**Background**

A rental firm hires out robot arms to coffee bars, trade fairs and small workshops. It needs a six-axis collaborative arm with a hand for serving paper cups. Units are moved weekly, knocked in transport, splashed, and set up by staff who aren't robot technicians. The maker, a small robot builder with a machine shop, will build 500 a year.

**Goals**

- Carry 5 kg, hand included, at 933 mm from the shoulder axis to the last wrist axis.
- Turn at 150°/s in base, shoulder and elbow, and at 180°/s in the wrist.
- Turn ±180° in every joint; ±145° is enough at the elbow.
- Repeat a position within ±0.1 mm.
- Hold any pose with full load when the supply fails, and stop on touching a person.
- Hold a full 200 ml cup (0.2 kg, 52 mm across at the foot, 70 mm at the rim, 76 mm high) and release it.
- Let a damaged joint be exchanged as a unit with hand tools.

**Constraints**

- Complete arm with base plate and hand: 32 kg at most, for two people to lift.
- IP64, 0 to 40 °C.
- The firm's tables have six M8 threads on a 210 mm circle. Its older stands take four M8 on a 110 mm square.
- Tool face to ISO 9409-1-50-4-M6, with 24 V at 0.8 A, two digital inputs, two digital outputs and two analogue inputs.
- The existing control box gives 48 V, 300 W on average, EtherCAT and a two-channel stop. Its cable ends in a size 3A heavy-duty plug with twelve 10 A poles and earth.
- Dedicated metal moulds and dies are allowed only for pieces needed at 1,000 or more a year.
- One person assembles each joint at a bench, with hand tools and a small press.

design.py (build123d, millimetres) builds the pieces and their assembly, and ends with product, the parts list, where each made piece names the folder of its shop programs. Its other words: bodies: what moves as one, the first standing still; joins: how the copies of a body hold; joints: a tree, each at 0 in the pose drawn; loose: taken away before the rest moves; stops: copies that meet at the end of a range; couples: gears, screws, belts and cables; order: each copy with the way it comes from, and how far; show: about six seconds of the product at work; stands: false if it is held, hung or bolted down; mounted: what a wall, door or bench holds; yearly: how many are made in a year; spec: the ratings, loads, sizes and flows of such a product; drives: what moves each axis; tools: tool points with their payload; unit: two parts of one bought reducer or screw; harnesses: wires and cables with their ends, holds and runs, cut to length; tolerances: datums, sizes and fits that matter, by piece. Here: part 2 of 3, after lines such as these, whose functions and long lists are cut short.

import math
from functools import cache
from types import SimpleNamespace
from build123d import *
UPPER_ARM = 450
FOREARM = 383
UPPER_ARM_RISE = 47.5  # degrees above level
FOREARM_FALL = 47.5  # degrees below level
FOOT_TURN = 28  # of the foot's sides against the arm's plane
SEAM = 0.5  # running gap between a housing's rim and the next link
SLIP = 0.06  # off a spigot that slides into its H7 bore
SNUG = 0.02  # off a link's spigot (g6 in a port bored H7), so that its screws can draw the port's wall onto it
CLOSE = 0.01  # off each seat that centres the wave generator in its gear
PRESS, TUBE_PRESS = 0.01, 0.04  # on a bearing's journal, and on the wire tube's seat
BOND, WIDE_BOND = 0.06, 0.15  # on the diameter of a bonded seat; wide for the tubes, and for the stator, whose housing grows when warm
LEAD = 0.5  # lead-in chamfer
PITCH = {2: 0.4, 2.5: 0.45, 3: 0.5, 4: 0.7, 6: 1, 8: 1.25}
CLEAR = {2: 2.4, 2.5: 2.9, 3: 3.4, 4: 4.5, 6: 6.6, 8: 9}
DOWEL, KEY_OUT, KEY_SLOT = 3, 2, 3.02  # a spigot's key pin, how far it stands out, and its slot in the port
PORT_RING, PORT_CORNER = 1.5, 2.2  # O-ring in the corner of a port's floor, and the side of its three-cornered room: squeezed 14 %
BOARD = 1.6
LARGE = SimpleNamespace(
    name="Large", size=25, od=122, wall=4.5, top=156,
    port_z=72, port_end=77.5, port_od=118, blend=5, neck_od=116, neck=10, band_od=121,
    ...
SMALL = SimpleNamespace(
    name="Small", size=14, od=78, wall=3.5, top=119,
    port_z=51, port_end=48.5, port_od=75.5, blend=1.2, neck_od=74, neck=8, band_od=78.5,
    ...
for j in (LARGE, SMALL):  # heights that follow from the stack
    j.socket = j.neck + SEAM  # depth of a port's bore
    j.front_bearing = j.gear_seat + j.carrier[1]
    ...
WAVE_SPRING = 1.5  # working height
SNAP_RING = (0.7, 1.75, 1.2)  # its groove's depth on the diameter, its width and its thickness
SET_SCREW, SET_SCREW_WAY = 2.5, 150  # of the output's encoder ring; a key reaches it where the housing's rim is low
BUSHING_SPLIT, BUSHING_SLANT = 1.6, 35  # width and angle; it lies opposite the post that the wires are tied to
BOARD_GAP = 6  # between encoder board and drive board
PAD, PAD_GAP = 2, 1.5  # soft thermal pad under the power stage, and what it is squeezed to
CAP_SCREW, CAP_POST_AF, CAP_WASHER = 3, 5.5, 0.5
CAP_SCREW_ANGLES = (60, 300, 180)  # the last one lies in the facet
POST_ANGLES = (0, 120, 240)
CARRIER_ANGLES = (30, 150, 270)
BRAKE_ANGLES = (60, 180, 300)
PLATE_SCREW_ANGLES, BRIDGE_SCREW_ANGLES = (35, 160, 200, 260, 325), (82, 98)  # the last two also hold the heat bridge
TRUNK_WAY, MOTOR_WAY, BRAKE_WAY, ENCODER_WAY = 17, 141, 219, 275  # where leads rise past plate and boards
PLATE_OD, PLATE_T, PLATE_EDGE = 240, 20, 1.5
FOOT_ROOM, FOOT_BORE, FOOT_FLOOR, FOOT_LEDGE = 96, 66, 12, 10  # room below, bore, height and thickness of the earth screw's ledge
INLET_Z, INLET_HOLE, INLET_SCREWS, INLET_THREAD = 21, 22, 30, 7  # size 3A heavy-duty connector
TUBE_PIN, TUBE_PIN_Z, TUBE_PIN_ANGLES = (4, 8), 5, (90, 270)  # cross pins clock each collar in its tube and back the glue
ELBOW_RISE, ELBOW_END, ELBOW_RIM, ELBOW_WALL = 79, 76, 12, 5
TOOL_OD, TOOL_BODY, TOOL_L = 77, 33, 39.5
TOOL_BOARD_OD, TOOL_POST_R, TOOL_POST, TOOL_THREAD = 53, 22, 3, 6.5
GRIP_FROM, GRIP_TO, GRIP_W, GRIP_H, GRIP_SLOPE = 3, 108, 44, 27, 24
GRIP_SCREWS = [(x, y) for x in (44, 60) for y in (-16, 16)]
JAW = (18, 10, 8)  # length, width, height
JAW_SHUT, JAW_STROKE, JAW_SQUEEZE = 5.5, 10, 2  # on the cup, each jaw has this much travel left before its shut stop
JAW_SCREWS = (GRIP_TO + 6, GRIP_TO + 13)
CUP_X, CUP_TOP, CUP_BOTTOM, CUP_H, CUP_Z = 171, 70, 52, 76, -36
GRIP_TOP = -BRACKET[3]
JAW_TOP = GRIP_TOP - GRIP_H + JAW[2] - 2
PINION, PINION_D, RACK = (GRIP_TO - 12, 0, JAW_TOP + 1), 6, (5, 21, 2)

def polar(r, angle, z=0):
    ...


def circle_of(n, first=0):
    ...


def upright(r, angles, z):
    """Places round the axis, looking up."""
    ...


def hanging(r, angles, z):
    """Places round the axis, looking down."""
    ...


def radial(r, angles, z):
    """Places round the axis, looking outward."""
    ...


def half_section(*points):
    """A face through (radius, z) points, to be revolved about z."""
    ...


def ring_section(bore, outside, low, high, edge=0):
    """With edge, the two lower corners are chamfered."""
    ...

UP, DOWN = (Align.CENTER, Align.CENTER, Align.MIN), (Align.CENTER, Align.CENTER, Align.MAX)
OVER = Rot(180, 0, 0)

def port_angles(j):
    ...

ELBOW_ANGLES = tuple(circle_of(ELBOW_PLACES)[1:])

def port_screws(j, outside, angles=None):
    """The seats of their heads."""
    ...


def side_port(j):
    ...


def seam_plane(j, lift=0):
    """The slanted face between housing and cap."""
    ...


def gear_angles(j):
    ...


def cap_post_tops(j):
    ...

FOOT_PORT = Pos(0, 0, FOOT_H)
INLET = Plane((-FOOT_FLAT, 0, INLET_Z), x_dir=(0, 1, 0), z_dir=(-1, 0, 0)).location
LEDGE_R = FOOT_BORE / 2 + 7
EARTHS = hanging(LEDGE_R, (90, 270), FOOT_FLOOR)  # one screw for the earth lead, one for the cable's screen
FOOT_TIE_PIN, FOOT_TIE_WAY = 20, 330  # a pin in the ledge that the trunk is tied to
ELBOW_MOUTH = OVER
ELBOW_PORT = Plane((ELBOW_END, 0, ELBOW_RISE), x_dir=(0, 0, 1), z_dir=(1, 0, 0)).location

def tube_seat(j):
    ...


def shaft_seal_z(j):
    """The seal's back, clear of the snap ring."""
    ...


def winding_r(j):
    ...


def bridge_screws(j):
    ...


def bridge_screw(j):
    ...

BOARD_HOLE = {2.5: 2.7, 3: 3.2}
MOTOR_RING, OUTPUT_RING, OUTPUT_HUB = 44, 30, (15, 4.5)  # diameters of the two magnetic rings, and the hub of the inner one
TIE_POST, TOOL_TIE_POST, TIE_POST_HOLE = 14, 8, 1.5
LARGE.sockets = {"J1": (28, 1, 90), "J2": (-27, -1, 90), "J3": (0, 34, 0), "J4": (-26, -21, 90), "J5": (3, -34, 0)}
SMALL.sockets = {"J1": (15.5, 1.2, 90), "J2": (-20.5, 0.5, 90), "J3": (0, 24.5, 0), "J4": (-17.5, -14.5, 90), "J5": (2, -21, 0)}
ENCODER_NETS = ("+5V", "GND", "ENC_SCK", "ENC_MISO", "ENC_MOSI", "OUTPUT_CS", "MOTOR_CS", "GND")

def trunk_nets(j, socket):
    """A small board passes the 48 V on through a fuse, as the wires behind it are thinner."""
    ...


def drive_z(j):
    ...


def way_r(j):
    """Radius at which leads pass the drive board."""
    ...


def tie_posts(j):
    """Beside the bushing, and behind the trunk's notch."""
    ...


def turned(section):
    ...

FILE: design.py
@cache
def make_countersunk_screw(m, length):
    r, tip = m / 2, 0.1 * m
    with BuildPart() as screw:
        revolve(half_section((0, -length), (r - tip, -length), (r, tip - length), (r, -0.62 * m), (1.12 * m, 0), (0, 0)), Axis.Z)
        with BuildSketch():
            RegularPolygon(m / 3, 6, major_radius=False)
        extrude(amount=-0.44 * m, mode=Mode.SUBTRACT)
    return screw.part


@cache
def make_set_screw(m, length):
    r, tip = m / 2, 0.12 * m
    with BuildPart() as screw:
        revolve(half_section((0, -length), (r - tip, -length), (r, tip - length), (r, 0), (0, 0)), Axis.Z)
        with BuildSketch():
            RegularPolygon(m / 4, 6, major_radius=False)
        extrude(amount=-0.4 * m, mode=Mode.SUBTRACT)
    return screw.part


@cache
def make_dowel(d, length):
    r, c = d / 2, d / 10
    return turned(half_section((0, 0), (r - c, 0), (r, c), (r, length - c), (r - c, length), (0, length)))


def stud(j):
    return j.plate - 1


def post_depth(length):
    return min(length - 0.5, 8)


def make_post(m, flats, length, stud_length):
    """Hexagonal spacer with a stud below and a thread above."""
    with BuildPart() as post:
        with BuildSketch():
            RegularPolygon(flats / 2, 6, major_radius=False, rotation=30)
        extrude(amount=length)
        Cylinder(m / 2, stud_length, align=DOWN)
        chamfer(post.edges().sort_by(Axis.Z)[0], 0.3)
        with Locations((0, 0, length)):
            Cylinder(m / 2, post_depth(length), align=DOWN, mode=Mode.SUBTRACT)
    return post.part


def make_spacer():
    return turned(ring_section(BOARD_HOLE[SMALL.post], 5, 0, TOOL_POST))


def make_cap_washer():
    return turned(ring_section(CAP_SCREW, 6, 0, CAP_WASHER))


EARTH_WASHER = 0.8


def make_earth_washer():
    return turned(ring_section(4.3, 9, 0, EARTH_WASHER))


def make_inner_ring(bore, outside, width):
    r, race = bore / 2, bore / 2 + 0.16 * (outside - bore)
    return turned(half_section((r + 0.2, 0), (race, 0), (race, 0.3 * width), (race - 0.4, width / 2), (race, 0.7 * width), (race, width),
                               (r + 0.2, width), (r, width - 0.2), (r, 0.2)))


def make_outer_ring(bore, outside, width):
    """With its balls and shields."""
    r, shield, race = outside / 2, bore / 2 + 0.16 * (outside - bore) + 0.1, outside / 2 - 0.16 * (outside - bore)
    return turned(half_section((shield, 0.3), (race, 0.3), (race, 0), (r - 0.3, 0), (r, 0.3), (r, width - 0.3), (r - 0.3, width), (race, width),
                               (race, width - 0.3), (shield, width - 0.3), (shield, 0.74 * width), (shield - 0.48, width / 2), (shield, 0.26 * width)))


def make_lip_seal(bore, outside, width):
    """Its open side looks up; the lip is drawn a little into the shaft that it presses on."""
    r, h = bore / 2, (outside - bore) / 2
    shape = [(0.93, 0), (1, 0.1), (1, 0.9), (0.93, 1), (0.7, 1), (0.7, 0.3), (0.4, 0.3), (0.4, 0.95), (0.23, 0.95), (-0.05, 0.72), (0.2, 0.28), (0.22, 0)]
    return turned(half_section(*[(r + a * h, b * width) for a, b in shape]))


def make_wave_spring(j):
    wave, outside = (WAVE_SPRING - j.spring_strip) / 2, j.bearing[1] / 2 - 0.2
    rims = [Edge.make_spline([polar(r, a, wave + wave * math.cos(math.radians(3 * a))) for a in circle_of(36)], periodic=True) for r in (outside - 2.5, outside)]
    with BuildPart() as spring:
        extrude(Face.make_surface_from_curves(*rims), amount=j.spring_strip, dir=(0, 0, 1))
    return spring.part


def make_circlip(j):
    groove, thick = j.clip
    with BuildPart() as clip:
        with BuildSketch():
            with Locations((0, 0.5)):
                Circle(groove / 2 + 2)
            with Locations((-2.4, -groove / 2 - 1.5), (2.4, -groove / 2 - 1.5)):
                Circle(1.9)
                Circle(0.85, mode=Mode.SUBTRACT)
            Circle(groove / 2, mode=Mode.SUBTRACT)
            Rectangle(1.4, groove, align=(Align.CENTER, Align.MAX), mode=Mode.SUBTRACT)
        extrude(amount=thick)
    return clip.part


def make_snap_ring(j):
    deep, width, thick = SNAP_RING
    groove = j.bearing[0] - deep
    with BuildPart() as ring:
        revolve(ring_section(groove, groove + 2 * width, 0, thick), Axis.Z, 340)
    return ring.part


def make_bushing(j):
    """Its head lies on the board, z = 0. Its split closes while the barb passes the hole, and runs on a slant, so that no wire slips into it."""
    bore, neck = j.bushing[0] / 2, j.bushing[1] / 2
    with BuildPart() as bushing:
        revolve(half_section((bore, 1.5), (bore, -2 * BOARD), (neck - 0.2, -2 * BOARD), (neck + 0.3, -BOARD), (neck, -BOARD), (neck, 0), (neck + 1, 0), (neck + 1, 1.5)), Axis.Z)
        fillet(bushing.edges().filter_by(GeomType.CIRCLE).group_by(SortBy.RADIUS)[0], 0.9)
        with Locations((-neck, 0, -BOARD / 2)):
            Box(2 * neck, BUSHING_SPLIT, 6 * BOARD, rotation=(BUSHING_SLANT, 0, 0), mode=Mode.SUBTRACT)
    return bushing.part


def make_thermal_pad(j):
    inner, outer = j.pedestal
    with BuildPart() as pad:
        Box(j.bridge, outer - inner, PAD, align=(Align.CENTER, Align.MIN, Align.MIN))
    return pad.part


def make_o_ring(bore, cord):
    with BuildPart() as ring:
        Torus((bore + cord) / 2, cord / 2)
    return ring.part


# ---- Bought units of a joint, drawn at their heights in it
def d_bore(j):
    with BuildSketch() as bore:
        Circle(j.shaft_end / 2)
        with Locations((0, j.shaft_end / 2 + 0.02)):
            Rectangle(j.shaft_end, 2 * j.flat, mode=Mode.SUBTRACT)
    return bore.sketch


def roller_track(j):
    """Radius, height and half diagonal of the crossed rollers."""
    return (j.spline_od + j.teeth_d) / 4 + j.size / 5, (j.gear_ring + j.gear_seat - j.brim) / 2, j.size / 6


def make_gear_outer_ring(j):
    (r, z, v), top = roller_track(j), j.gear_seat - j.brim
    with BuildPart() as ring:
        revolve(half_section((j.spline_od / 2 + 0.5, j.gear_ring), ((j.gear_od - CLOSE) / 2, j.gear_ring), ((j.gear_od - CLOSE) / 2, top), (r + 0.4, top), (r + 0.4, z + v - 0.35),
                             (r + v + 0.05, z), (r + 0.4, z - v + 0.35), (r + 0.4, j.gear_ring + 1.5), (j.spline_od / 2 + 0.5, j.gear_ring + 1.5)), Axis.Z)
        with Locations(*upright(j.gear_pcd / 2, gear_angles(j), top)):
            Hole(CLEAR[j.screw] / 2)
    return ring.part


def make_gear_inner_ring(j):
    # the crossed rollers are drawn with it, as one ring
    (r, z, v), low, top, bore = roller_track(j), j.gear_ring + 1, j.gear_seat - j.brim - 0.5, j.teeth_d / 2 + 1
    return turned(half_section((bore, low), (r - 0.4, low), (r - 0.4, z - v + 0.4), (r, z - v), (r + v, z), (r, z + v), (r - 0.4, z + v - 0.4), (r - 0.4, top), (bore, top)))


def spline_thread(j):
    return j.gear_ring + 1 - j.gear_face


def make_ring_gear(j):
    # its 202 fine teeth are drawn as a smooth bore
    with BuildPart() as ring:
        revolve(ring_section(j.teeth_d + 0.2, j.spline_od - SLIP, j.gear_face, j.gear_ring + 1, 0.4), Axis.Z)
        with Locations(*upright(j.spline_pcd / 2, circle_of(j.screws), j.gear_ring)):
            Hole(j.screw / 2)
    return ring.part


def make_flexspline(j):
    r, brim, rim = j.teeth_d / 2, roller_track(j)[0] + 1.5, (j.gear_od - CLOSE) / 2
    with BuildPart() as hat:
        revolve(half_section((r - 0.8, j.cam_z[0]), (r, j.cam_z[0]), (r, j.gear_ring + 1), (r - 0.3, j.gear_ring + 2), (r - 0.3, j.gear_seat - 1.6), (r + 0.3, j.gear_seat - 1),
                             (brim, j.gear_seat - 1), (brim, j.gear_seat - j.brim), (rim, j.gear_seat - j.brim), (rim, j.gear_seat - 0.3), (rim - 0.3, j.gear_seat),
                             (brim, j.gear_seat), (brim, j.gear_seat - 0.5), (r + 0.1, j.gear_seat - 0.5), (r - 0.8, j.gear_seat - 1.4)), Axis.Z)
        with Locations(*upright(j.gear_pcd / 2, gear_angles(j), j.gear_seat)):
            Hole(CLEAR[j.screw] / 2)
    return hat.part


def make_wave_generator(j):
    # the oval cam in its flexible ball bearing is drawn round
    (low, top), r, hub, face = j.cam_z, j.teeth_d / 2 - 0.9, j.bearing[0] / 2 + 2, j.gear_ring
    with BuildPart() as cam:
        revolve(half_section((0, low), (0.8 * r, low), (0.8 * r, low + 1), (0.93 * r, low + 1), (0.93 * r, low), (r, low), (r, face), (0.93 * r, face), (0.93 * r, face - 1),
                             (0.8 * r, face - 1), (0.8 * r, face), (hub, face), (hub, top), (0, top)), Axis.Z)
        extrude(d_bore(j), top, mode=Mode.SUBTRACT)
        with Locations((0, 0, top)):
            Cone(j.shaft_end / 2 - 1, j.shaft_end / 2 + 0.3, 1.3, align=DOWN, mode=Mode.SUBTRACT)
    return cam.part


def make_stator(j):
    with BuildPart() as stack:
        revolve(ring_section(j.stator_id, j.stator_od, j.stack_z, j.stack_z + j.stack), Axis.Z)
        with Locations(*upright(j.stator_id / 2, circle_of(18), j.stack_z)):
            Box(2.4, 1.2, j.stack, align=UP, mode=Mode.SUBTRACT)  # slot mouths
    return stack.part


def make_windings(j):
    with BuildPart() as windings:
        for low, tip in ((j.stack_z - j.winding, j.stack_z - j.winding), (j.stack_z + j.stack, j.rear_bearing)):
            revolve(ring_section(j.stator_id + 2.6, j.stator_od - 2 * j.rim, low, low + j.winding), Axis.Z)
            with Locations(*upright(winding_r(j), circle_of(18, MOTOR_WAY + 10), tip)):
                Box(j.stator_od / 5, 1, 1.5 * j.winding, mode=Mode.SUBTRACT)  # between the coils
    return windings.part


def make_rotor(j):
    with BuildPart() as rotor:
        revolve(ring_section(j.rotor_id, j.stator_id - 1.2, j.stack_z, j.stack_z + j.stack, 0.4), Axis.Z)
        with Locations(*upright(j.stator_id / 2, circle_of(20), j.stack_z)):
            Box(5, 0.5, j.stack, align=UP, mode=Mode.SUBTRACT)  # between the magnets
    return rotor.part


COUNTER_PLATE, BRAKE_DISC, MAGNET_FACE = 2, 2, 6  # two thicknesses, and the face's height over the brake plate
BRAKE_PLAY = 0.1  # on each side of the disc while the brake is lifted


def brake_hub(j):
    return j.shaft_end + 6


def make_brake_magnet(j):
    """Coil body with its springs, three sleeves and the counter plate."""
    od, high = j.brake
    with BuildPart() as magnet:
        for low, top in ((0, COUNTER_PLATE), (MAGNET_FACE, high)):
            revolve(ring_section(brake_hub(j) + 1.5, od, j.plate_top + low, j.plate_top + top), Axis.Z)
        with Locations(*upright(j.brake_screw_r, BRAKE_ANGLES, j.plate_top)):
            Cylinder(j.brake_screw[0], high, align=UP)
            Hole(CLEAR[j.brake_screw[0]] / 2)
    return magnet.part


def make_brake_armature(j):
    with BuildPart() as armature:
        revolve(ring_section(brake_hub(j) + 1.5, j.brake[0], j.plate_top + COUNTER_PLATE + BRAKE_DISC + 2 * BRAKE_PLAY, j.plate_top + MAGNET_FACE), Axis.Z)
        with Locations(*upright(j.brake_screw_r, BRAKE_ANGLES, j.plate_top)):
            Hole(j.brake_screw[0] + 0.1)
    return armature.part


def brake_square(j, play):
    with BuildSketch() as square:
        Circle(brake_hub(j) / 2 + play)
        Rectangle(brake_hub(j) - 2 + 2 * play, brake_hub(j) - 2 + 2 * play, mode=Mode.INTERSECT)
    return square.sketch


def make_brake_hub(j):
    """Sits on the shaft's shoulder and flat. Its own four flats run right through the counter plate."""
    with BuildPart() as hub:
        extrude(Pos(0, 0, j.brake_hub_z) * brake_square(j, 0), motor_ring_z(j) - j.brake_hub_z)
        extrude(d_bore(j), j.top, mode=Mode.SUBTRACT)
        with Locations((0, 0, j.brake_hub_z)):
            Cone(j.shaft_end / 2 + 0.3, j.shaft_end / 2 - 1, 1.3, align=UP, mode=Mode.SUBTRACT)
    return hub.part


def make_brake_disc(j):
    """Slides on the hub, so that the armature presses it onto the counter plate and both its faces brake."""
    with BuildPart() as disc:
        with BuildSketch(Plane.XY.offset(j.plate_top + COUNTER_PLATE + BRAKE_PLAY)):
            Circle(j.brake_screw_r - j.brake_screw[0] - 0.7)
            add(brake_square(j, 0.04), mode=Mode.SUBTRACT)
        extrude(amount=BRAKE_DISC)
    return disc.part


def motor_ring_z(j):
    return j.shaft_top - 6


def output_ring_bore(j):
    return j.tube[0] + 2


def ring_screw_tip(j):
    """Where the output ring's set screw bears on the wire tube."""
    return radial((output_ring_bore(j) - SNUG) / 2, [90], j.ring_top + OUTPUT_HUB[1] / 2)[0]


def make_motor_ring(j):
    """It stands on the brake's hub, and the shaft's flat turns it. The shaft is thin here, round the tube's bearing,
    so a weak retaining compound holds the ring; a puller takes it off."""
    low, hub, inside = motor_ring_z(j), brake_hub(j) / 2, OUTPUT_RING / 2 + 0.5
    with BuildPart() as ring:
        revolve(half_section((0, low), (hub, low), (hub, j.shaft_top - 0.9), (inside + 1, j.shaft_top - 0.9), (inside + 1, j.ring_top - 1.2), (MOTOR_RING / 2, j.ring_top - 1.2),
                             (MOTOR_RING / 2, j.ring_top), (inside, j.ring_top), (inside, j.shaft_top), (0, j.shaft_top)), Axis.Z)
        extrude(d_bore(j), j.top, mode=Mode.SUBTRACT)
    return ring.part


def make_output_ring(j):
    """Its boss stands on the inner ring of the tube's bearing."""
    bore, boss, low, hub, top = output_ring_bore(j) / 2, j.tube[1] / 2 + 0.6, j.shaft_top, OUTPUT_HUB[0] / 2, j.ring_top + OUTPUT_HUB[1]
    with BuildPart() as ring:
        revolve(half_section((bore, low), (boss, low), (boss, low + 0.5), (OUTPUT_RING / 2, low + 0.5), (OUTPUT_RING / 2, j.ring_top), (hub, j.ring_top), (hub, top), (bore, top)), Axis.Z)
        with Locations(ring_screw_tip(j)):
            Cylinder(SET_SCREW / 2, 10, mode=Mode.SUBTRACT)
    return ring.part


def make_tie_post(high):
    return turned(half_section((0, 0), (1.5, 0), (1.5, 1), (1, 1), (1, high - 1), (1.5, high - 1), (1.5, high), (0, high)))


# ---- Base connector, size 3A: z leaves the foot, y points down
HOOD, SOCKET_L, HOOD_END, GLAND_END, SUPPLY_CABLE = 27, 24, 79, 112, 10
INSERT, INSERT_BACK = 21, 1
LEVER_PIN, HOOD_PIN = 18, 32


def make_base_socket():
    with BuildPart() as socket:
        with BuildSketch():
            RectangleRounded(INLET_SCREWS + 10, HOOD + 1, 4)
        extrude(amount=3)
        with BuildSketch():
            RectangleRounded(HOOD - 3, HOOD - 3, 3)
        extrude(amount=SOCKET_L)
        with Locations(Location((0, 0, LEVER_PIN), (0, 90, 0))):
            Cylinder(2, HOOD + 5)
        Box(INSERT, INSERT, SOCKET_L, align=UP, mode=Mode.SUBTRACT)
        with GridLocations(INLET_SCREWS, 0, 2, 1):
            Cylinder(CLEAR[3] / 2, 3, align=UP, mode=Mode.SUBTRACT)
    return socket.part


def make_socket_insert():
    with BuildPart() as insert:
        with Locations((0, 0, INSERT_BACK)):
            Box(INSERT, INSERT, SOCKET_L + 10, align=UP)
        with Locations((0, 0, SOCKET_L)):
            with GridLocations(4.5, 5, 4, 3):
                Cylinder(1.2, 12, align=UP, mode=Mode.SUBTRACT)
    return insert.part


def make_socket_lever():
    with BuildPart() as lever:
        with BuildSketch(Plane.YZ):
            with BuildLine():
                Polyline((4, LEVER_PIN - 5), (4, HOOD_PIN + 4), (-6, HOOD_PIN + 6), (-19, HOOD_PIN + 19), (-23, HOOD_PIN + 17), (-17, HOOD_PIN + 2), (-6, LEVER_PIN - 5), close=True)
            make_face()
            with Locations((0, LEVER_PIN), (0, HOOD_PIN)):
                Circle(2, mode=Mode.SUBTRACT)
            with Locations((3, HOOD_PIN)):
                Rectangle(6, 3.2, mode=Mode.SUBTRACT)
        extrude(amount=HOOD / 2 + 1.5, both=True)
        with BuildSketch(Plane.YZ):
            with BuildLine():
                Polyline((6, 0), (6, HOOD_END), (-22.8, HOOD_PIN + 20), (-15.7, HOOD_PIN + 2), (-15.7, 0), close=True)
            make_face()
        extrude(amount=HOOD / 2 + 0.3, both=True, mode=Mode.SUBTRACT)
    return lever.part


def make_plug_hood():
    with BuildPart() as hood:
        with BuildSketch(Plane.XY.offset(SOCKET_L)):
            RectangleRounded(HOOD, HOOD, 4)
        extrude(amount=HOOD_END - SOCKET_L)
        fillet(hood.faces().sort_by(Axis.Z)[-1].edges(), 2)
        with Locations(Location((0, 0, HOOD_PIN), (0, 90, 0))):
            Cylinder(2, HOOD + 5)
        Box(INSERT + 0.1, INSERT + 0.1, HOOD_END - 8, align=UP, mode=Mode.SUBTRACT)
        Hole(SUPPLY_CABLE / 2)
    return hood.part


def make_plug_gland():
    with BuildPart() as gland:
        revolve(half_section((0, HOOD_END), (10, HOOD_END), (10, HOOD_END + 12), (11.8, HOOD_END + 12), (11.8, GLAND_END - 6), (10.5, GLAND_END - 2),
                             (8, GLAND_END), (SUPPLY_CABLE / 2, GLAND_END), (SUPPLY_CABLE / 2, GLAND_END - 0.3), (0, GLAND_END - 0.3)), Axis.Z)
        for z, length in ((HOOD_END, 6), (HOOD_END + 12, 12)):
            with BuildSketch(Plane.XY.offset(z)):
                RegularPolygon(12, 6, major_radius=False)
            extrude(amount=length)
    return gland.part


def make_tool_socket():
    return turned(half_section((0, -9), (4, -9), (4, 0), (5.5, 0), (5.5, 3), (4, 3), (4, 9), (2.8, 9), (2.8, 2), (0, 2)))


# ---- Gripper and cup
GRIP_OUTLET = Plane((GRIP_FROM + GRIP_SLOPE / 2, 0, GRIP_TOP - GRIP_H / 2), x_dir=(0, 1, 0), z_dir=(-GRIP_H, 0, -GRIP_SLOPE)).location


def jaw_slide(play):
    """The L-shaped foot of a jaw, seen from the side."""
    with BuildSketch(Plane.XZ) as foot:
        with Locations((GRIP_TO - 2, JAW_TOP - 2)):
            Rectangle(6, 4 + play)
            with Locations((-5, 3)):
                Rectangle(5 + play, 10 + play)
    return foot.sketch


def make_gripper_body():
    low = GRIP_TOP - GRIP_H
    with BuildPart() as case:
        with BuildSketch(Plane.XZ):
            with BuildLine():
                Polyline((GRIP_FROM, GRIP_TOP), (GRIP_FROM + GRIP_SLOPE, low), (GRIP_TO, low), (GRIP_TO, GRIP_TOP), close=True)
            make_face()
        extrude(amount=GRIP_W / 2, both=True)
        chamfer(case.edges().filter_by(Axis.X).group_by(Axis.Z)[0], 1)
        with Locations(GRIP_OUTLET):
            Cylinder(3.5, 5, align=UP)
        with Locations(*[(x, y, GRIP_TOP) for x, y in GRIP_SCREWS]):
            Cylinder(2, 8, align=DOWN, mode=Mode.SUBTRACT)
        with Locations(Location((GRIP_TO - 40, -GRIP_W / 2, GRIP_TOP - 12), (90, 0, 0))):
            Cylinder(2, 1)  # status lamp
        for side in (-1, 1):
            extrude(Pos(0, side * (JAW_SHUT + JAW_STROKE / 2), 0) * jaw_slide(0.1), 4 + JAW_STROKE / 2, both=True, mode=Mode.SUBTRACT)
        with Locations(PINION):
            Box(RACK[0] + 0.1, 2 * (JAW_SHUT + JAW_STROKE + 4), PINION_D + 2 * RACK[2] + 0.1, mode=Mode.SUBTRACT)
            Cylinder(1.53, 12, align=UP, rotation=(0, -90, 0), mode=Mode.SUBTRACT)
    return case.part


def make_gripper_pinion():
    # its teeth and those of the racks are drawn as smooth faces
    r, half = PINION_D / 2 - 0.05, RACK[0] / 2 - 0.1
    return turned(half_section((0, -half), (r, -half), (r, half), (1.5, half), (1.5, 11.9), (0, 11.9)))


def make_gripper_jaw(side):
    """Its rack runs over the pinion or under it."""
    with BuildPart() as jaw:
        extrude(jaw_slide(0), 4, both=True)
        with Locations(Vector(PINION) + side * Vector(0, 4 - RACK[1] / 2, (PINION_D + RACK[2]) / 2)):
            Box(*RACK)
        with Locations((GRIP_TO + 0.3, 0, JAW_TOP)):
            Box(*JAW, align=(Align.MIN, Align.CENTER, Align.MAX))
        with Locations(*[(x, 0, JAW_TOP) for x in JAW_SCREWS]):
            Cylinder(1.5, JAW[2], align=DOWN, mode=Mode.SUBTRACT)
    return jaw.part


def make_cup():
    low, top, wall = CUP_BOTTOM / 2, CUP_TOP / 2, 0.5
    with BuildPart() as cup:
        revolve(half_section((0, 5), (low, 5), (low - wall, 0), (low, 0), (top, CUP_H), (top - wall, CUP_H), (low + 0.1, 5.5), (0, 5.5)), Axis.Z)
        with Locations((0, 0, CUP_H)):
            Torus(top + 0.7, 1.5)
    return cup.part


X, Y, Z = Vector(1, 0, 0), Vector(0, 1, 0), Vector(0, 0, 1)
ALONG_ARM, ALONG_FOREARM = X.rotate(Axis.Y, -UPPER_ARM_RISE), X.rotate(Axis.Y, FOREARM_FALL)


def frame(origin, x, z):
    return Plane(origin, x_dir=x, z_dir=z).location


def point(place, *local):
    return (place * Pos(Vector(*local))).position


def way(place, *local):
    return (point(place, *local) - place.position).normalized()


PLATE = Rot(0, 0, FOOT_TURN)
FOOT = PLATE * Pos(0, 0, PLATE_T)
J1 = frame(point(FOOT * FOOT_PORT, 0, 0, SEAM), Y, Z)
J2 = frame(point(J1 * side_port(LARGE), 0, 0, SEAM), ALONG_ARM, Y)
J3 = frame(J2.position + ALONG_ARM * UPPER_ARM, -ALONG_ARM, Y)
ELBOW = frame(J3.position - Y * SEAM, ALONG_FOREARM, -Y)
J4 = frame(point(ELBOW, FOREARM, 0, ELBOW_RISE - SMALL.port_z), -ALONG_FOREARM, -Y)
J5 = frame(J4.position + Y * (SEAM + SMALL.port_end) + X * SMALL.port_z, -Y, -X)
J6 = frame(J5.position + X * (SEAM + SMALL.port_end) - Z * SMALL.port_z, -X, Z)
TOOL = frame(J6.position - Z * SEAM, -X, Z)
HAND = Pos(TOOL.position - Z * TOOL_L)
CONNECTOR = FOOT * INLET
LARGE.cases, SMALL.cases = (J1, J2, J3), (J4, J5, J6)
LARGE.ports = [FOOT * FOOT_PORT, *[case * side_port(LARGE) for case in LARGE.cases], ELBOW * ELBOW_MOUTH]
SMALL.ports = [ELBOW * ELBOW_PORT, *[case * side_port(SMALL) for case in SMALL.cases], TOOL]
LARGE.banded, SMALL.banded = LARGE.ports[:4], SMALL.ports
LARGE.screw_angles = [port_angles(LARGE) for _ in LARGE.ports]
SMALL.screw_angles = [ELBOW_ANGLES] + [port_angles(SMALL) for _ in SMALL.ports[1:]]
LARGE.outputs = [LARGE.ports[k] * Pos(0, 0, SEAM) for k in (0, 1, 4)]
SMALL.outputs = [SMALL.ports[k] * Pos(0, 0, SEAM) for k in (2, 3, 4)]


def key_pin(j, length):
    return radial(j.spigot / 2 + KEY_OUT - length, [0], -j.neck / 2)[0]


def module_places(j):
    """For each piece of a joint: whether case, rotor or output carries it, and its places there."""
    here, spun = [Location()], Rot(0, 0, SET_SCREW_WAY - 90)
    output_screw = [spun * ring_screw_tip(j) * Pos(0, 0, SET_SCREW)]
    wells = [Pos(polar(j.cap_screw_r, a, z + j.cap_wall)) for a, z in zip(CAP_SCREW_ANGLES, cap_post_tops(j))]
    races = [Pos(0, 0, z) for z in (j.front_bearing, j.rear_bearing)]
    tube_race = [Pos(0, 0, j.shaft_top - j.tube_bearing[2])]
    return {
        "housing": ("case", here), "cap": ("case", here), "gasket": ("case", [seam_plane(j).location]),
        "cap washer": ("case", wells), "cap screw": ("case", [well * Pos(0, 0, CAP_WASHER) for well in wells]),
        "long cap post": ("case", upright(j.cap_screw_r, CAP_SCREW_ANGLES[:2], j.plate_top)),
        "short cap post": ("case", upright(j.cap_screw_r, CAP_SCREW_ANGLES[2:], j.plate_top)),
        "output seal": ("case", [Pos(0, 0, LEAD)]), "shaft seal": ("case", [Pos(0, 0, shaft_seal_z(j)) * OVER]),
        "seal carrier": ("case", here), "carrier screw": ("case", hanging(j.carrier_screw_r, CARRIER_ANGLES, j.gear_seat)),
        "crossed roller outer ring": ("case", here), "flexspline": ("case", here), "gear screw": ("case", hanging(j.gear_pcd / 2, gear_angles(j), j.gear_ring)),
        "stator": ("case", here), "windings": ("case", here), "shaft bearing outer ring": ("case", races),
        "wave spring": ("case", [Pos(0, 0, j.rear_bearing + j.bearing[2])]),
        "brake plate": ("case", here), "plate screw": ("case", upright(j.plate_screw_r, PLATE_SCREW_ANGLES, j.plate_top)),
        "brake magnet": ("case", here), "brake armature": ("case", here), "brake screw": ("case", upright(j.brake_screw_r, BRAKE_ANGLES, j.plate_top + j.brake[1])),
        "board post": ("case", upright(j.post_r, POST_ANGLES, j.plate_top)), "encoder board": ("case", [Pos(0, 0, j.encoder_z)]),
        "board spacer": ("case", upright(j.post_r, POST_ANGLES, j.encoder_z + BOARD)), "drive board": ("case", [Pos(0, 0, drive_z(j))]),
        "board screw": ("case", upright(j.post_r, POST_ANGLES, drive_z(j) + BOARD)), "tie post": ("case", [Pos(p + Z * (drive_z(j) + BOARD)) for p in tie_posts(j)]),
        "heat bridge": ("case", here), "bridge screw": ("case", bridge_screws(j)), "thermal pad": ("case", [Pos(0, j.pedestal[0], drive_z(j) - PAD_GAP)]),
        "bushing": ("case", [Pos(0, 0, drive_z(j) + BOARD)]),
        "motor shaft": ("rotor", [spun]), "rotor": ("rotor", here), "shaft bearing inner ring": ("rotor", races), "wave generator": ("rotor", [spun]),
        "circlip": ("rotor", [spun * Pos(0, 0, j.cam_z[0] - j.clip[1] - 0.05)]), "snap ring": ("rotor", [Pos(0, 0, j.front_bearing - SNAP_RING[2])]),
        "brake hub": ("rotor", [spun]), "brake disc": ("rotor", [spun]), "motor encoder ring": ("rotor", [spun]),
        "tube bearing outer ring": ("rotor", tube_race),
        "ring gear": ("output", here), "crossed roller inner ring": ("output", here), "output flange": ("output", here),
        "flange screw": ("output", hanging(j.spline_pcd / 2, circle_of(j.screws), j.flange_seat)), "wire tube": ("output", here),
        "key pin": ("output", [Pos(0, 0, -SEAM) * key_pin(j, j.key_pin)]),
        "inner seal": ("output", [Pos(0, 0, j.nose_seat)]), "tube bearing inner ring": ("output", tube_race),
        "output encoder ring": ("output", [spun]), "output ring screw": ("output", output_screw),
    }


LARGE.places, SMALL.places = module_places(LARGE), module_places(SMALL)


def in_joints(j, kind, piece):
    clocked_to_next_link = kind in ("ring gear", "output flange", "flange screw", "key pin")
    return [joint * place * piece for joint in (j.outputs if clocked_to_next_link else j.cases) for place in j.places[kind][1]]


def in_ports(ports, places, piece):
    return [port * place * piece for port in ports for place in places]


def under_bands(j, screw):
    return [port * seat * screw for port, angles in zip(j.banded, j.screw_angles) for seat in port_screws(j, j.neck_od, angles)]


def port_ring(j):
    return j.spigot - 2 * PORT_RING, PORT_RING


LINKS = ("base", "shoulder", "upper arm", "forearm", "wrist 1", "wrist 2", "tool")
RATIO = 101  # flexspline held: 202 / (202 - 200)
LARGE.rating, SMALL.rating = dict(rated=87, peak=204, speed=150), dict(rated=10, peak=36, speed=180)
CAPPED = {"J3": dict(rated=85, peak=85), **{name: dict(peak=20) for name in ("J4", "J5", "J6")}}  # the drives hold these torques down, to spare the ports in a jam
AXES = [SimpleNamespace(name=f"J{n + 1}", j=j, k=k, on=LINKS[n], moves=LINKS[n + 1], case=LINKS[n + (n < 2)], output=LINKS[n + (n >= 2)], rotor=f"J{n + 1} rotor",
                        place=j.cases[k], axis=axis, travel=travel, shown=shown)
        for n, (j, k, axis, travel, shown) in enumerate([
            (LARGE, 0, Z, 180, -FOOT_TURN), (LARGE, 1, Y, 180, 90 - UPPER_ARM_RISE), (LARGE, 2, Y, 164, UPPER_ARM_RISE + FOREARM_FALL),
            (SMALL, 0, Y, 180, -FOREARM_FALL), (SMALL, 1, X, 180, -90), (SMALL, 2, Z, 180, 0)])]
LARGE.port_links, SMALL.port_links = [LINKS[n] for n in (0, 1, 2, 2, 3)], [LINKS[n] for n in (3, 3, 4, 5, 6)]


def xyz(v):
    return [round(c, 4) + 0 for c in v]


def numbered(name, count, skip=0):
    return [f"{name}-{skip + n + 1}" for n in range(count)]


def copies(a, *kinds):
    """The names of these pieces' copies in one joint."""
    return [name for kind in kinds for n in [len(a.j.places[kind][1])] for name in numbered(f"{a.j.name} {kind}", n, a.k * n)]


def one(a, kind):
    return copies(a, kind)[0]


def made(name, material, finish):
    return {name: {"folder": name.lower().replace(" ", "_"), "material": material, "finish": finish}}


def unit(name, material, finish, grams, **more):
    return {"bought": name, "material": material, "finish": finish, "grams": grams, **more}


def cap_screw(m, length):
    return {"bought": f"ISO4762 M{m}x{length}"}


def bright_screw(m, length):
    return cap_screw(m, length) | {"finish": "zinc steel"}


def thread(m, start, depth, male=False, along=-Z):
    return {"male": male, "d": m, "pitch": PITCH[m], "from": xyz(Vector(start)), "to": xyz(Vector(start) + along * depth)}


def post_unit(m, flats, length, stud_length, metal="brass"):
    return unit(f"male-female hexagon standoff M{m} x {length} + {stud_length}, {flats} across flats, {metal}", metal, "brass" if metal == "brass" else "zinc steel",
                round(0.0065 * flats ** 2 * length, 1), threads=[thread(m, (0, 0, 0), stud_length, True), thread(m, (0, 0, length), post_depth(length))])


def o_ring(bore, cord):
    return {"bought": f"ORING {bore:g}x{cord:g}"}


def dowel(d, length):
    return {"bought": f"ISO2338 {d}x{length}"}


ALUMINIUM, CASTING, ORANGE = "aluminium 6061-T6", "aluminium A356", "#e8702e paint"  # the foundry heat-treats the castings to T6
LARGE.motor, SMALL.motor = "2 N m, 5.5 N m peak, 48 V, 12.3 A, 2550 rpm", "0.32 N m, 0.9 N m peak, 48 V, 2.9 A, 3060 rpm"
LARGE.brake_rating, SMALL.brake_rating = "2.6 N m, 24 V 10 W", "0.35 N m, 24 V 6 W"

def module_pieces(j):
    size = (LARGE, SMALL).index(j)
    gear = f"strain wave reducer, hat unit {j.size} with crossed roller bearing, 100 to 1, {j.rating['rated']} N m"
    motor = f"frameless torque motor {j.stator_od} x {j.stack}, bore {j.rotor_id}, {j.motor}"
    brake = f"thin spring-applied brake {j.brake_rating}, holds at 12 V, bore {j.shaft_end}, {j.brake[0]} x {j.brake[1]}"
    bearing, tube_bearing = {"bought": f"BEARING {j.bearing_name}"}, "thin section ball bearing {} x {} x {}".format(*j.tube_bearing)
    set_screw = {"bought": f"ISO4026 M{SET_SCREW}x{SET_SCREW}"}
    tip, hub = ring_screw_tip(j).position, OUTPUT_HUB[0] / 2
    output_thread = [thread(SET_SCREW, (0, hub, tip.Z), hub - tip.Y, along=-Y)]
    bought = {
        "cap screw": bright_screw(CAP_SCREW, 8), "gear screw": cap_screw(j.screw, j.gear_screw), "flange screw": cap_screw(j.screw, j.flange_screw),
        "plate screw": cap_screw(*j.plate_screw), "brake screw": cap_screw(*j.brake_screw), "board screw": cap_screw(j.post, 6),
        "port screw": cap_screw(j.screw, j.port_screw), "port ring": o_ring(*port_ring(j)), "bridge screw": cap_screw(*bridge_screw(j)),
        "carrier screw": {"bought": "ISO10642 M{}x{}".format(*j.carrier_screw)}, "output ring screw": set_screw,
        "key pin": dowel(DOWEL, j.key_pin), "cap washer": unit(f"sealing washer M3, 3 x 6 x {CAP_WASHER}, nylon", "PA6", "black plastic", 0.012),
        "long cap post": post_unit(CAP_SCREW, CAP_POST_AF, j.cap_posts[0], stud(j), "steel"),
        "short cap post": post_unit(CAP_SCREW, CAP_POST_AF, j.cap_posts[1], stud(j), "steel"),
        "board post": post_unit(j.post, j.post_af, j.board_post, stud(j)), "board spacer": post_unit(j.post, j.post_af, BOARD_GAP, 6),
        "tie post": unit(f"through-hole turret terminal 3 x {TIE_POST}", "brass", "tin", 0.45),
        "bushing": unit("split snap bushing, bore {}, for a hole of {}, nylon".format(*j.bushing), "PA6", "black plastic", (0.25, 0.2)[size], flexible=True),
        "thermal pad": unit(f"self-adhesive insulating thermal pad {j.bridge} x {j.pedestal[1] - j.pedestal[0]:g} x {PAD}, 3 W/m K, 30 Shore 00", "silicone", "grey rubber",
                            (2.6, 0.6)[size]),
        "output seal": unit(f"rotary shaft seal {j.spigot} x {j.gear_od} x {j.output_seal}, nbr", "rubber", "black rubber", (14, 6)[size]),
        "shaft seal": unit("rotary shaft seal {} x {} x {}, nbr".format(j.bearing[0], *j.shaft_seal), "rubber", "black rubber", (2.5, 1.2)[size]),
        "inner seal": unit("rotary shaft seal {} x {} x {}, nbr".format(*j.nose_seal), "rubber", "black rubber", (1.2, 0.9)[size]),
        "snap ring": unit(f"snap ring for shafts SW {j.bearing[0]} x {SNAP_RING[2]}", "spring steel", "blackened spring steel", (1.3, 0.9)[size], flexible=True),
        "crossed roller outer ring": unit(gear, "bearing steel", "bright steel", (500, 205)[size]),
        "crossed roller inner ring": unit(gear, "bearing steel", "bright steel", (330, 85)[size]),
        "ring gear": unit(gear, "ductile iron", "grey steel", (185, 50)[size],
                          threads=[thread(j.screw, polar(j.spline_pcd / 2, a, j.gear_face), -spline_thread(j)) for a in circle_of(j.screws)]),
        "flexspline": unit(gear, "alloy steel", "bright steel", (120, 42)[size]), "wave generator": unit(gear, "bearing steel", "bright steel", (140, 30)[size]),
        "circlip": unit(f"shaft circlip DIN 471 {j.shaft_end} x {j.clip[1]}, groove {j.clip[0]} x {j.clip[1] + 0.1:.1f}", "spring steel", "blackened spring steel", (1.5, 0.7)[size],
                        flexible=True),
        "stator": unit(motor, "laminated silicon steel", "steel", (253, 60)[size]), "windings": unit(motor, "copper, potted", "copper", (170, 30)[size]),
        "rotor": unit(motor, "steel ring with neodymium magnets", "nickel", (142, 27)[size]),
        "shaft bearing inner ring": bearing, "shaft bearing outer ring": bearing,
        "tube bearing inner ring": unit(tube_bearing, "bearing steel", "bright steel", (1.1, 0.4)[size]),
        "tube bearing outer ring": unit(tube_bearing, "bearing steel", "bright steel", (2, 0.7)[size]),
        "wave spring": unit(f"wave spring washer for bearing {j.bearing_name}, {j.spring_strip} thick, free height {j.spring_free}, {(60, 40)[size]} N", "spring steel", "bright steel",
                            (0.8, 0.43)[size], flexible=True),
        "brake magnet": unit(brake, "mild steel S235", "zinc steel", (340, 88)[size]), "brake armature": unit(brake, "mild steel S235", "grey steel", (52, 16)[size]),
        "brake hub": unit(brake, "steel", "bright steel", (21, 12)[size]), "brake disc": unit(brake, "friction lining on a steel core", "black linings", (19, 4)[size]),
        "motor encoder ring": unit(f"absolute nonius encoder ring {MOTOR_RING} on a plain hub, 32 and 31 pairs of 2 mm poles, bore {j.shaft_end} with a flat",
                                   "stainless steel 430", "dark grey steel", (21, 21)[size]),
        "output encoder ring": unit(f"absolute nonius encoder ring {OUTPUT_RING} on a set-screw hub, 32 and 31 pairs of 1.28 mm poles, 18 bit, bore {output_ring_bore(j)}",
                                    "stainless steel 430", "dark grey steel", (15, 17)[size], threads=output_thread),
    }
    pieces = {f"{j.name} {kind}": entry for kind, entry in bought.items()}
    for kind, material, finish in (
            ("housing", CASTING, ORANGE), ("cap", "ABS", "#26282a plastic"), ("gasket", "foam", "black rubber"), ("band", "rubber NBR", "black rubber"),
            ("output flange", ALUMINIUM, "aluminium"), ("motor shaft", "alloy steel 42CrMo4", "bright steel"), ("wire tube", "stainless steel 304", "stainless steel"),
            ("brake plate", ALUMINIUM, "aluminium"), ("seal carrier", ALUMINIUM, "aluminium"), ("heat bridge", "aluminium 6063-T6", "aluminium"),
            ("encoder board", "FR4", "green"), ("drive board", "FR4", "green")):
        pieces |= made(f"{j.name} {kind}", material, finish)
    return pieces


def fits(*seats):
    """Each seat by its diameter, a height on it, and its band round the size as drawn."""
    return {"features": [{"at": xyz(polar(d / 2, 0, z)), "size": size} for d, z, size in seats]}


def spigot_fit(j):
    """Round a size that is SNUG under the port's, this band is g6."""
    return fits((j.spigot - SNUG, -2 * SEAM, "js6"))


def module_fits(j):
    """The seats that centre the wave generator in its gear, the spigot, and the wire tube's press seat."""
    stator = j.stator_od + WIDE_BOND
    return {
        f"{j.name} housing": fits((j.gear_od, j.gear_ring, "H6"), (j.bearing[1], j.bearing_stop - 1, "H6"), (stator, j.plate_z - 1, "H6")),
        f"{j.name} brake plate": fits((stator - CLOSE, j.plate_z - 1, "h6")),
        f"{j.name} output flange": spigot_fit(j),
        f"{j.name} wire tube": fits((tube_seat(j) + TUBE_PRESS, j.nose_seat - 1, "h6")),
    }


def port_fasteners(j, n):
    counts = [len(angles) for angles in j.screw_angles]
    return numbered(f"{j.name} port screw", counts[n], sum(counts[:n])) if n < len(j.banded) else numbered("Elbow screw", counts[n])


COLLARS = {"Upper": numbered("Upper collar", 2), "Forearm": ["Elbow collar-1", "Forearm collar-1"]}  # at each tube's root and at its far end


def all_bodies():
    bodies = {name: [] for name in LINKS}
    for a in AXES:
        for kind, (carrier, _) in a.j.places.items():
            bodies.setdefault(getattr(a, carrier), []).extend(copies(a, kind))
    for j in (LARGE, SMALL):
        for n, link in enumerate(j.port_links):
            bodies[link] += port_fasteners(j, n) + [f"{j.name} port ring-{n + 1}"] + ([f"{j.name} band-{n + 1}"] if n < len(j.banded) else [])
    bodies["upper arm"] += ["Upper tube-1", *COLLARS["Upper"], *numbered("Upper collar pin", 2), *numbered("Upper tube pin", 4), *numbered("Collar ring", 2)]
    bodies["forearm"] += ["Elbow-1", "Forearm tube-1", *COLLARS["Forearm"], *numbered("Forearm collar pin", 2), *numbered("Forearm tube pin", 4)]
    bodies["tool"] += ["Tool flange-1", "Tool socket-1", "Tool board-1", "Tool tie post-1", *numbered("Tool board spacer", 3), *numbered("Tool board screw", 3),
                       "Gripper bracket-1", "Tool dowel-1", *numbered("Bracket screw", 2), *numbered("Bracket flush screw", 2), "Gripper body-1", *numbered("Gripper screw", 4)]
    bodies["pinion"], bodies["cup"] = ["Gripper pinion-1"], ["Paper cup-1"]
    bodies["far jaw"] = ["Far jaw-1", "Far finger-1", *numbered("Finger screw", 2)]
    bodies["near jaw"] = ["Near jaw-1", "Near finger-1", *numbered("Finger screw", 2, 2)]
    return bodies


def module_joins(a):
    # The front bearing is the fixed one: shoulders, seal carrier and snap ring take the wave generator's thrust, 164 N at most, either way.
    pairs = [("stator", "housing", "glue"), ("rotor", "motor shaft", "glue"), ("output seal", "housing", "press"), ("shaft seal", "seal carrier", "press"),
             ("inner seal", "output flange", "press"), ("key pin", "output flange", "press"), ("shaft bearing inner ring", "motor shaft", "press"),
             ("tube bearing outer ring", "motor shaft", "glue"), ("wire tube", "output flange", "press"), ("tie post", "drive board", "solder"),
             ("bushing", "drive board", "snap"), ("gasket", "cap", "glue"), ("thermal pad", "heat bridge", "glue"), ("motor encoder ring", "motor shaft", "glue")]
    return [[name, one(a, holder), how] for kind, holder, how in pairs for name in copies(a, kind)]


# ---- Order of assembly
def put(names, side, travel):
    return {"put": [names] if isinstance(names, str) else names, "from": xyz(side), "travel": travel}


def group(name, *steps):
    return {"group": name, "steps": list(steps)}


def module_group(a):
    """A joint is built on the bench: motor from the cap end, gear from the output end, then brake, encoders and boards."""
    rear, far = way(a.place, Z), a.j.top
    front, aside = -rear, way(a.place, polar(1, SET_SCREW_WAY))
    races = list(zip(copies(a, "shaft bearing inner ring"), copies(a, "shaft bearing outer ring")))

    def fit(side, *kinds):
        return put(copies(a, *kinds), side, far)

    return group(
        a.name, {"put": copies(a, "housing")}, seal(a.j, a.k + 1), fit(rear, "stator", "windings"), put(list(races[0]), front, far),
        group(f"{a.name} shaft", {"put": copies(a, "motor shaft")}, fit(rear, "rotor"), put(list(races[1]), rear, far)),
        put(f"@{a.name} shaft", rear, far), fit(rear, "wave spring"), fit(rear, "brake plate"), fit(rear, "plate screw"), fit(front, "snap ring"),
        group(f"{a.name} carrier", {"put": copies(a, "seal carrier")}, fit(rear, "shaft seal")), put(f"@{a.name} carrier", front, far), fit(front, "carrier screw"),
        fit(front, "flexspline", "crossed roller outer ring", "crossed roller inner ring", "ring gear"), fit(front, "gear screw"),
        fit(front, "wave generator"), fit(front, "circlip"), fit(front, "output seal"),
        group(f"{a.name} flange", {"put": copies(a, "output flange")}, fit(rear, "inner seal"), fit(rear, "wire tube"), put(copies(a, "key pin"), way(a.j.outputs[a.k], X), 20)),
        put(f"@{a.name} flange", front, far), fit(front, "flange screw"), fit(rear, "tube bearing inner ring", "tube bearing outer ring"),
        fit(rear, "brake magnet", "brake armature", "brake disc", "brake hub"), fit(rear, "brake screw"),
        fit(rear, "motor encoder ring"), fit(rear, "output encoder ring"), fit(aside, "output ring screw"),
        fit(rear, "board post"), fit(rear, "long cap post", "short cap post"), fit(rear, "encoder board"), fit(rear, "board spacer"),
        fit(rear, "heat bridge"), fit(rear, "bridge screw"), fit(rear, "thermal pad"),
        group(f"{a.name} drive", {"put": copies(a, "drive board")}, fit(rear, "tie post"), fit(rear, "bushing")), put(f"@{a.name} drive", rear, far), fit(rear, "board screw"))


def seal(j, n):
    return put(f"{j.name} port ring-{n + 1}", way(j.ports[n], Z), 30)


def collar_group(arm, j, port, n):
    """A collar gets its key pin, is bonded into the tube, and is cross-pinned while the glue is wet."""
    pins = zip(numbered(f"{arm} tube pin", 2, 2 * n - 2), TUBE_PIN_ANGLES)
    return [group(f"{arm} end {n}", {"put": [COLLARS[arm][n - 1]]}, put(f"{arm} collar pin-{n}", way(j.ports[port], X), 30)),
            put(f"@{arm} end {n}", -way(j.ports[port], Z), 50), *[put(pin, way(j.ports[port], polar(1, angle)), 15) for pin, angle in pins]]


def fasten(j, n):
    return [put(name, way(j.ports[n], polar(1, angle)), 25) for name, angle in zip(port_fasteners(j, n), j.screw_angles[n])]


def close(a):
    rear = way(a.place, Z)
    return [group(f"{a.name} cap", {"put": copies(a, "cap")}, put(copies(a, "gasket"), -rear, 60)), put(f"@{a.name} cap", rear, 80),
            *[put(copies(a, kind), rear, 80) for kind in ("cap washer", "cap screw")]]


def assembly_order():
    """The bare foot is bolted down first, and J1 and J2 are joined on the bench, so that a straight driver reaches every screw."""
    out = way(CONNECTOR, Z)
    return [
        {"put": ["Mounting plate-1"]}, put(numbered("Foot dowel", 2), Z, 20),
        group("foot", {"put": ["Foot-1"]}, seal(LARGE, 0), put("Foot tie pin-1", Z, 60), put(["Base socket-1", "Base socket insert-1"], out, 40),
              put(numbered("Socket screw", 2), out, 9), put(numbered("Earth washer", 2), -Z, 30), put(numbered("Earth screw", 2), -Z, 30), put("Foot ring-1", -Z, 20)),
        put("@foot", Z, 40), put(numbered("Foot screw", 4), Z, 60),
        group("shoulder", module_group(AXES[0]), {"put": ["@J1"]}, module_group(AXES[1]), put("@J2", Y, 40), *fasten(LARGE, 1)),
        put("@shoulder", Z, 40), *fasten(LARGE, 0),
        group("upper tube", {"put": ["Upper tube-1"]}, *collar_group("Upper", LARGE, 2, 1), *collar_group("Upper", LARGE, 3, 2),
              {"put": numbered("Collar ring", 2), "in_place": "opened"}),
        put("@upper tube", ALONG_ARM, 40), *fasten(LARGE, 2),
        module_group(AXES[2]), put("@J3", ALONG_ARM, 40), *fasten(LARGE, 3),
        group("forearm", {"put": ["Forearm tube-1"]}, *collar_group("Forearm", SMALL, 0, 1), *collar_group("Forearm", SMALL, 1, 2),
              group("elbow", {"put": ["Elbow-1"]}, seal(LARGE, 4), seal(SMALL, 0)), put("@elbow", -ALONG_FOREARM, 40), *fasten(SMALL, 0)),
        put("@forearm", -Y, 40), *fasten(LARGE, 4),
        module_group(AXES[3]), put("@J4", ALONG_FOREARM, 40), *fasten(SMALL, 1),
        module_group(AXES[4]), put("@J5", Y, 40), *fasten(SMALL, 2),
        module_group(AXES[5]), put("@J6", X, 40), *fasten(SMALL, 3),
        group("tool flange", {"put": ["Tool flange-1"]}, put(numbered("Tool board spacer", 3), Z, 40),
              group("tool board", {"put": ["Tool board-1"]}, put("Tool tie post-1", Z, 20)), put("@tool board", Z, 40),
              put(numbered("Tool board screw", 3), Z, 40), put("Tool socket-1", -X, 20), seal(SMALL, 4)),
        put("@tool flange", -Z, 30), *fasten(SMALL, 4),
        *[step for a in AXES for step in close(a)],
        {"put": numbered("Large band", 4) + numbered("Small band", 5), "in_place": "opened"},
        put("Tool dowel-1", -Z, 20), put("Gripper bracket-1", -Z, 20), put(numbered("Bracket screw", 2) + numbered("Bracket flush screw", 2), -Z, 30),
        put(["Gripper body-1", "Gripper pinion-1", "Far jaw-1", "Near jaw-1"], -Z, 20), put(numbered("Gripper screw", 4), Z, 20),
        put(["Far finger-1", "Near finger-1"], Z, 20), put(numbered("Finger screw", 4), Z, 30), put("Paper cup-1", Z, 40),
        put(["Supply plug-1", "Supply plug gland-1"], out, 40), put("Base socket lever-1", Z, 40),
    ]


# ---- Harnesses
# A trunk of 48 V, two stop lines and two twisted EtherCAT pairs runs from board to board. Its fine-stranded PTFE wires lie loose, with no jacket,
# and are tied with the joint at mid-travel. Only the cap end of a wire tube has a tie, so a joint's turn spreads over 170 mm or more:
# some 1000 degrees a metre at most, where such wires bear 2500. They touch only the tube's rounded mouths and a nylon bushing.
TRUNK_COLOURS = {"+48V": "red", "GND": "black", "STOP_A": "brown", "STOP_B": "violet", "TXP": "yellow", "TXN": "orange", "RXP": "white", "RXN": "blue"}
CROSSED = {"TXP": "RXP", "TXN": "RXN", "RXP": "TXP", "RXN": "TXN"}  # what one end sends, the other receives
LEAD_COLOURS = ("white", "brown", "green", "yellow", "grey", "pink", "blue", "red")
POWER = ("+48V", "GND")
LARGE.phase_wire, SMALL.phase_wire = ("AWG16", 12.3), ("AWG22", 2.9)
LARGE.brake_amps, SMALL.brake_amps = 0.42, 0.25
STOP_AMPS = 0.7  # six held brakes, the gate drivers and the logic
TRUNK_PLUG = {"fitted_in_place": True, "keyed": "by marker sleeves, IN and OUT"}
LARGE.free = {"post J1": 42, "post J2": 46, "notch J1": 46, "notch J2": 98, "J3": 122, "J4": 83, "J5": 32}  # free lengths
SMALL.free = {"post J2": 34, "notch J1": 32, "J3": 95, "J4": 65, "J5": 31}
TOOL_LOOP = ((0, 4, -10), (-5, 13, -12), (2, 19, -13), (6, 12, -15))  # these two loops lengthen the stretch that twists
FOOT_LOOP = ((33, 0, 31), (20, 12, 35), (4, 4, 45))
ROUND_BOARD = ((36, 18, 22), (12, 12, 27), (-3, 1, 27), (-15, -2, 29))  # from the notch to the far socket, over the drive board
LARGE.headroom, SMALL.headroom = 28, 21.5  # the leads arch this high over the drive board


def on(place, *local):
    return xyz(point(place, *local))


def toward(place, *local):
    return xyz(way(place, *local))


def built(a):
    """The last piece that a joint gets on the bench, before it is wired."""
    return copies(a, "board screw")[-1]


def arch(a, start, socket):
    """From over a place on the drive board to one of its sockets, which the wires reach square to its row."""
    x, y, turn = a.j.sockets[socket]
    end, across, z = Vector(x, y), polar(1, turn + 90), drive_z(a.j) + BOARD + a.j.headroom
    return [on(a.place, start + Z * (z - 9)), on(a.place, end + across * math.copysign(10, across.dot(start - end)) + Z * z)]


def through_notch(a, angle, socket):
    notch = polar(way_r(a.j), angle)
    return [on(a.place, notch + Z * drive_z(a.j)), *arch(a, notch, socket)]


def trunk_sockets(a):
    """For the wire tube and for the side port: the first two joints are fed through their tubes, the others through their ports."""
    return ("J1", "J2") if a.case == a.moves else ("J2", "J1")


def tube_leg(a, after=None):
    """From the output flange, through wire tube and bushing, to the drive board; after: the step at which it is threaded, if not on the bench."""
    j, socket, later = a.j, trunk_sockets(a)[0], {"after": after} if after else {}
    tie = tie_posts(j)[0] + Vector(-3.5, 0, drive_z(j) + BOARD + TIE_POST - 3)
    holds = {f"{a.name} post": {"tie": one(a, "tie post"), "at": on(a.place, tie), "along": toward(a.place, Z), **later}}
    return SimpleNamespace(name=a.name, end={"board": one(a, "drive board"), "ref": socket, **later, **TRUNK_PLUG}, nets=trunk_nets(j, socket), holds=holds,
                           run=[*[on(a.place, Z * z) for z in (j.flange_floor - 2, drive_z(j))], f"{a.name} post", j.free[f"post {socket}"], arch(a, Vector(), socket)[1], a.name])


def port_leg(a, after, central=True):
    """From the side port, over the brake plate and through the notch, to the drive board; it is tied and plugged once the port is joined."""
    j, notch, socket = a.j, polar(way_r(a.j) - 2, TRUNK_WAY), trunk_sockets(a)[1]
    over = arch(a, notch, socket)[1:] if socket == "J1" else [on(a.place, x, y, drive_z(j) + z) for x, y, z in ROUND_BOARD]
    holds = {f"{a.name} notch": {"tie": copies(a, "tie post")[1], "at": on(a.place, notch + Z * (drive_z(j) + BOARD + 4)), "along": toward(a.place, Z), "after": after}}
    return SimpleNamespace(name=a.name, end={"board": one(a, "drive board"), "ref": socket, "after": after, **TRUNK_PLUG}, nets=trunk_nets(j, socket), holds=holds,
                           run=[*[on(a.place, j.plate_od / 2 + 2.5, 3, j.plate_z + 3)] * central, f"{a.name} notch", j.free[f"notch {socket}"], *over, a.name])


def collar_tie(arm, j, port, n):
    """On the inner end of a collar's key pin."""
    place = j.ports[port] * key_pin(j, j.collar_pin)
    return {f"collar {n}": {"tie": f"{arm} collar pin-{n}", "at": on(place, 0, -3.6, 3), "along": toward(place, -1, 0, 1)}}


def line(net):
    """What a trunk's net carries, whichever socket it is on."""
    return net[2:] if net[2:] in CROSSED else net.removesuffix("_OUT")


def line_amps(net, supply):
    return supply / 2 if line(net) in POWER else STOP_AMPS if net == "STOP_A" else 0.02


def trunk(name, after, first, between, second, gauge, amps, ties=()):
    spare, wires = dict(enumerate(first.nets, 1)), []
    for far, far_net in enumerate(second.nets, 1):
        kind = CROSSED.get(line(far_net), line(far_net))
        pin = next(pin for pin, net in spare.items() if line(net) == kind)
        net, size = spare.pop(pin), gauge if kind in POWER else "AWG26 twisted pair" if kind in CROSSED else "AWG24"
        wires.append([net if net == far_net else f"{net}>{far_net}", f"{first.name}.{pin}", f"{second.name}.{far}", f"{size} PTFE flex {TRUNK_COLOURS[kind]}", line_amps(net, amps)])
    runs = [run := [*first.run[::-1], *between, *second.run]]
    if ties:  # sleeved where it lies still in an arm's tube
        start, end = map(run.index, ties)
        runs = [run[:start + 1], {"via": run[start:end + 1], "cover": "braid"}, run[end:]]
    return {"name": name, "after": after, "ends": {leg.name: leg.end for leg in (first, second)}, "holds": first.holds | second.holds | dict(ties), "runs": runs, "wires": wires}


INLET_NETS = [*trunk_nets(LARGE, "J1"), "PE", "SCREEN"]


def base_trunk():
    pins = {str(n): on(CONNECTOR, polar(7, angle, INSERT_BACK)) for n, angle in enumerate(circle_of(len(INLET_NETS), 40), 1)}
    end = {"on": "Base socket insert-1", "by": "ferrule", "at": on(CONNECTOR, 0, 0, INSERT_BACK), "out": toward(CONNECTOR, -Z), "pins": pins}
    tie = {"tie": "Foot tie pin-1", "at": on(FOOT, polar(LEDGE_R - 4, FOOT_TIE_WAY, FOOT_FLOOR + FOOT_LEDGE + 7)), "along": toward(FOOT, polar(1, FOOT_TIE_WAY + 90))}
    inlet = SimpleNamespace(name="inlet", end=end, nets=trunk_nets(LARGE, "J1"), holds={"foot": tie}, run=["foot", on(FOOT, 8, -30, 28), 97, "inlet"])
    harness = trunk("Base trunk", "Earth screw-2", inlet, [212, *[on(FOOT, *p) for p in FOOT_LOOP]], tube_leg(AXES[0], "@shoulder"), "AWG20", 6.3)
    for n, (net, size, side) in enumerate((("PE", "1.5 mm2 green-yellow", 1), ("SCREEN", "0.75 mm2 grey", -1))):
        harness["ends"][net] = {"on": f"Earth screw-{n + 1}", "by": "ring M4", "at": on(FOOT * EARTHS[n], 0, 0, 0), "out": toward(FOOT, -Y * side), "row": xyz(-Z)}
        harness["runs"].append(["inlet", 80, on(FOOT, -10, 5 * side, FOOT_FLOOR + 3), net])
        harness["wires"].append([net, f"inlet.{INLET_NETS.index(net) + 1}", f"{net}.1", size])
    return harness


def leads(name, after, first, run, second, wires):
    """Pin to pin; wires: net, size and colour, amps."""
    return {"name": name, "after": after, "ends": {"a": first, "b": second}, "runs": [["a", *run, "b"]],
            "wires": [[net, f"a.{pin}", f"b.{pin}", size, amps] for pin, (net, size, amps) in enumerate(wires, 1)]}


def joint_leads(a):
    j, place, last, (gauge, amps) = a.j, a.place, built(a), a.j.phase_wire
    j3, j4, j5 = ({"board": one(a, "drive board"), "ref": ref} for ref in ("J3", "J4", "J5"))
    coils = {"on": one(a, "windings"), "by": "lead", "at": on(place, polar(winding_r(j) + 1, MOTOR_WAY, j.rear_bearing)), "out": toward(place, Z),
             "row": toward(place, polar(1, MOTOR_WAY + 90)), "pitch": 2.1}
    magnet = {"on": one(a, "brake magnet"), "by": "lead", "at": on(place, polar(j.brake[0] / 2, BRAKE_WAY, j.plate_top + 10)), "out": toward(place, polar(1, BRAKE_WAY)),
              "row": toward(place, polar(1, BRAKE_WAY + 90)), "pitch": 1.2}
    return [
        leads(f"{a.name} motor", last, coils, [j.free["J3"], *through_notch(a, MOTOR_WAY, "J3")], j3 | {"fitted_in_place": True},
              [(phase, f"{gauge} PTFE {colour}", amps) for phase, colour in zip("UVW", ("red", "white", "black"))]),
        leads(f"{a.name} brake", last, magnet, [j.free["J4"], *through_notch(a, BRAKE_WAY, "J4")], j4, [(net, "AWG26 PTFE blue", j.brake_amps) for net in ("STOP_A", "BRAKE")]),
        leads(f"{a.name} encoders", last, {"board": one(a, "encoder board"), "ref": "J1"}, [j.free["J5"], on(place, polar(way_r(j) - 5, ENCODER_WAY, drive_z(j) + 16))], j5,
              [(net, f"AWG30 PTFE {colour}", 0.12 if net in ("+5V", "GND") else 0.01) for net, colour in zip(ENCODER_NETS, LEAD_COLOURS)])]


def tool_amps(net):
    return 1 if net in ("+24V", "GND") else 0.3 if "DO" in net else 0.01
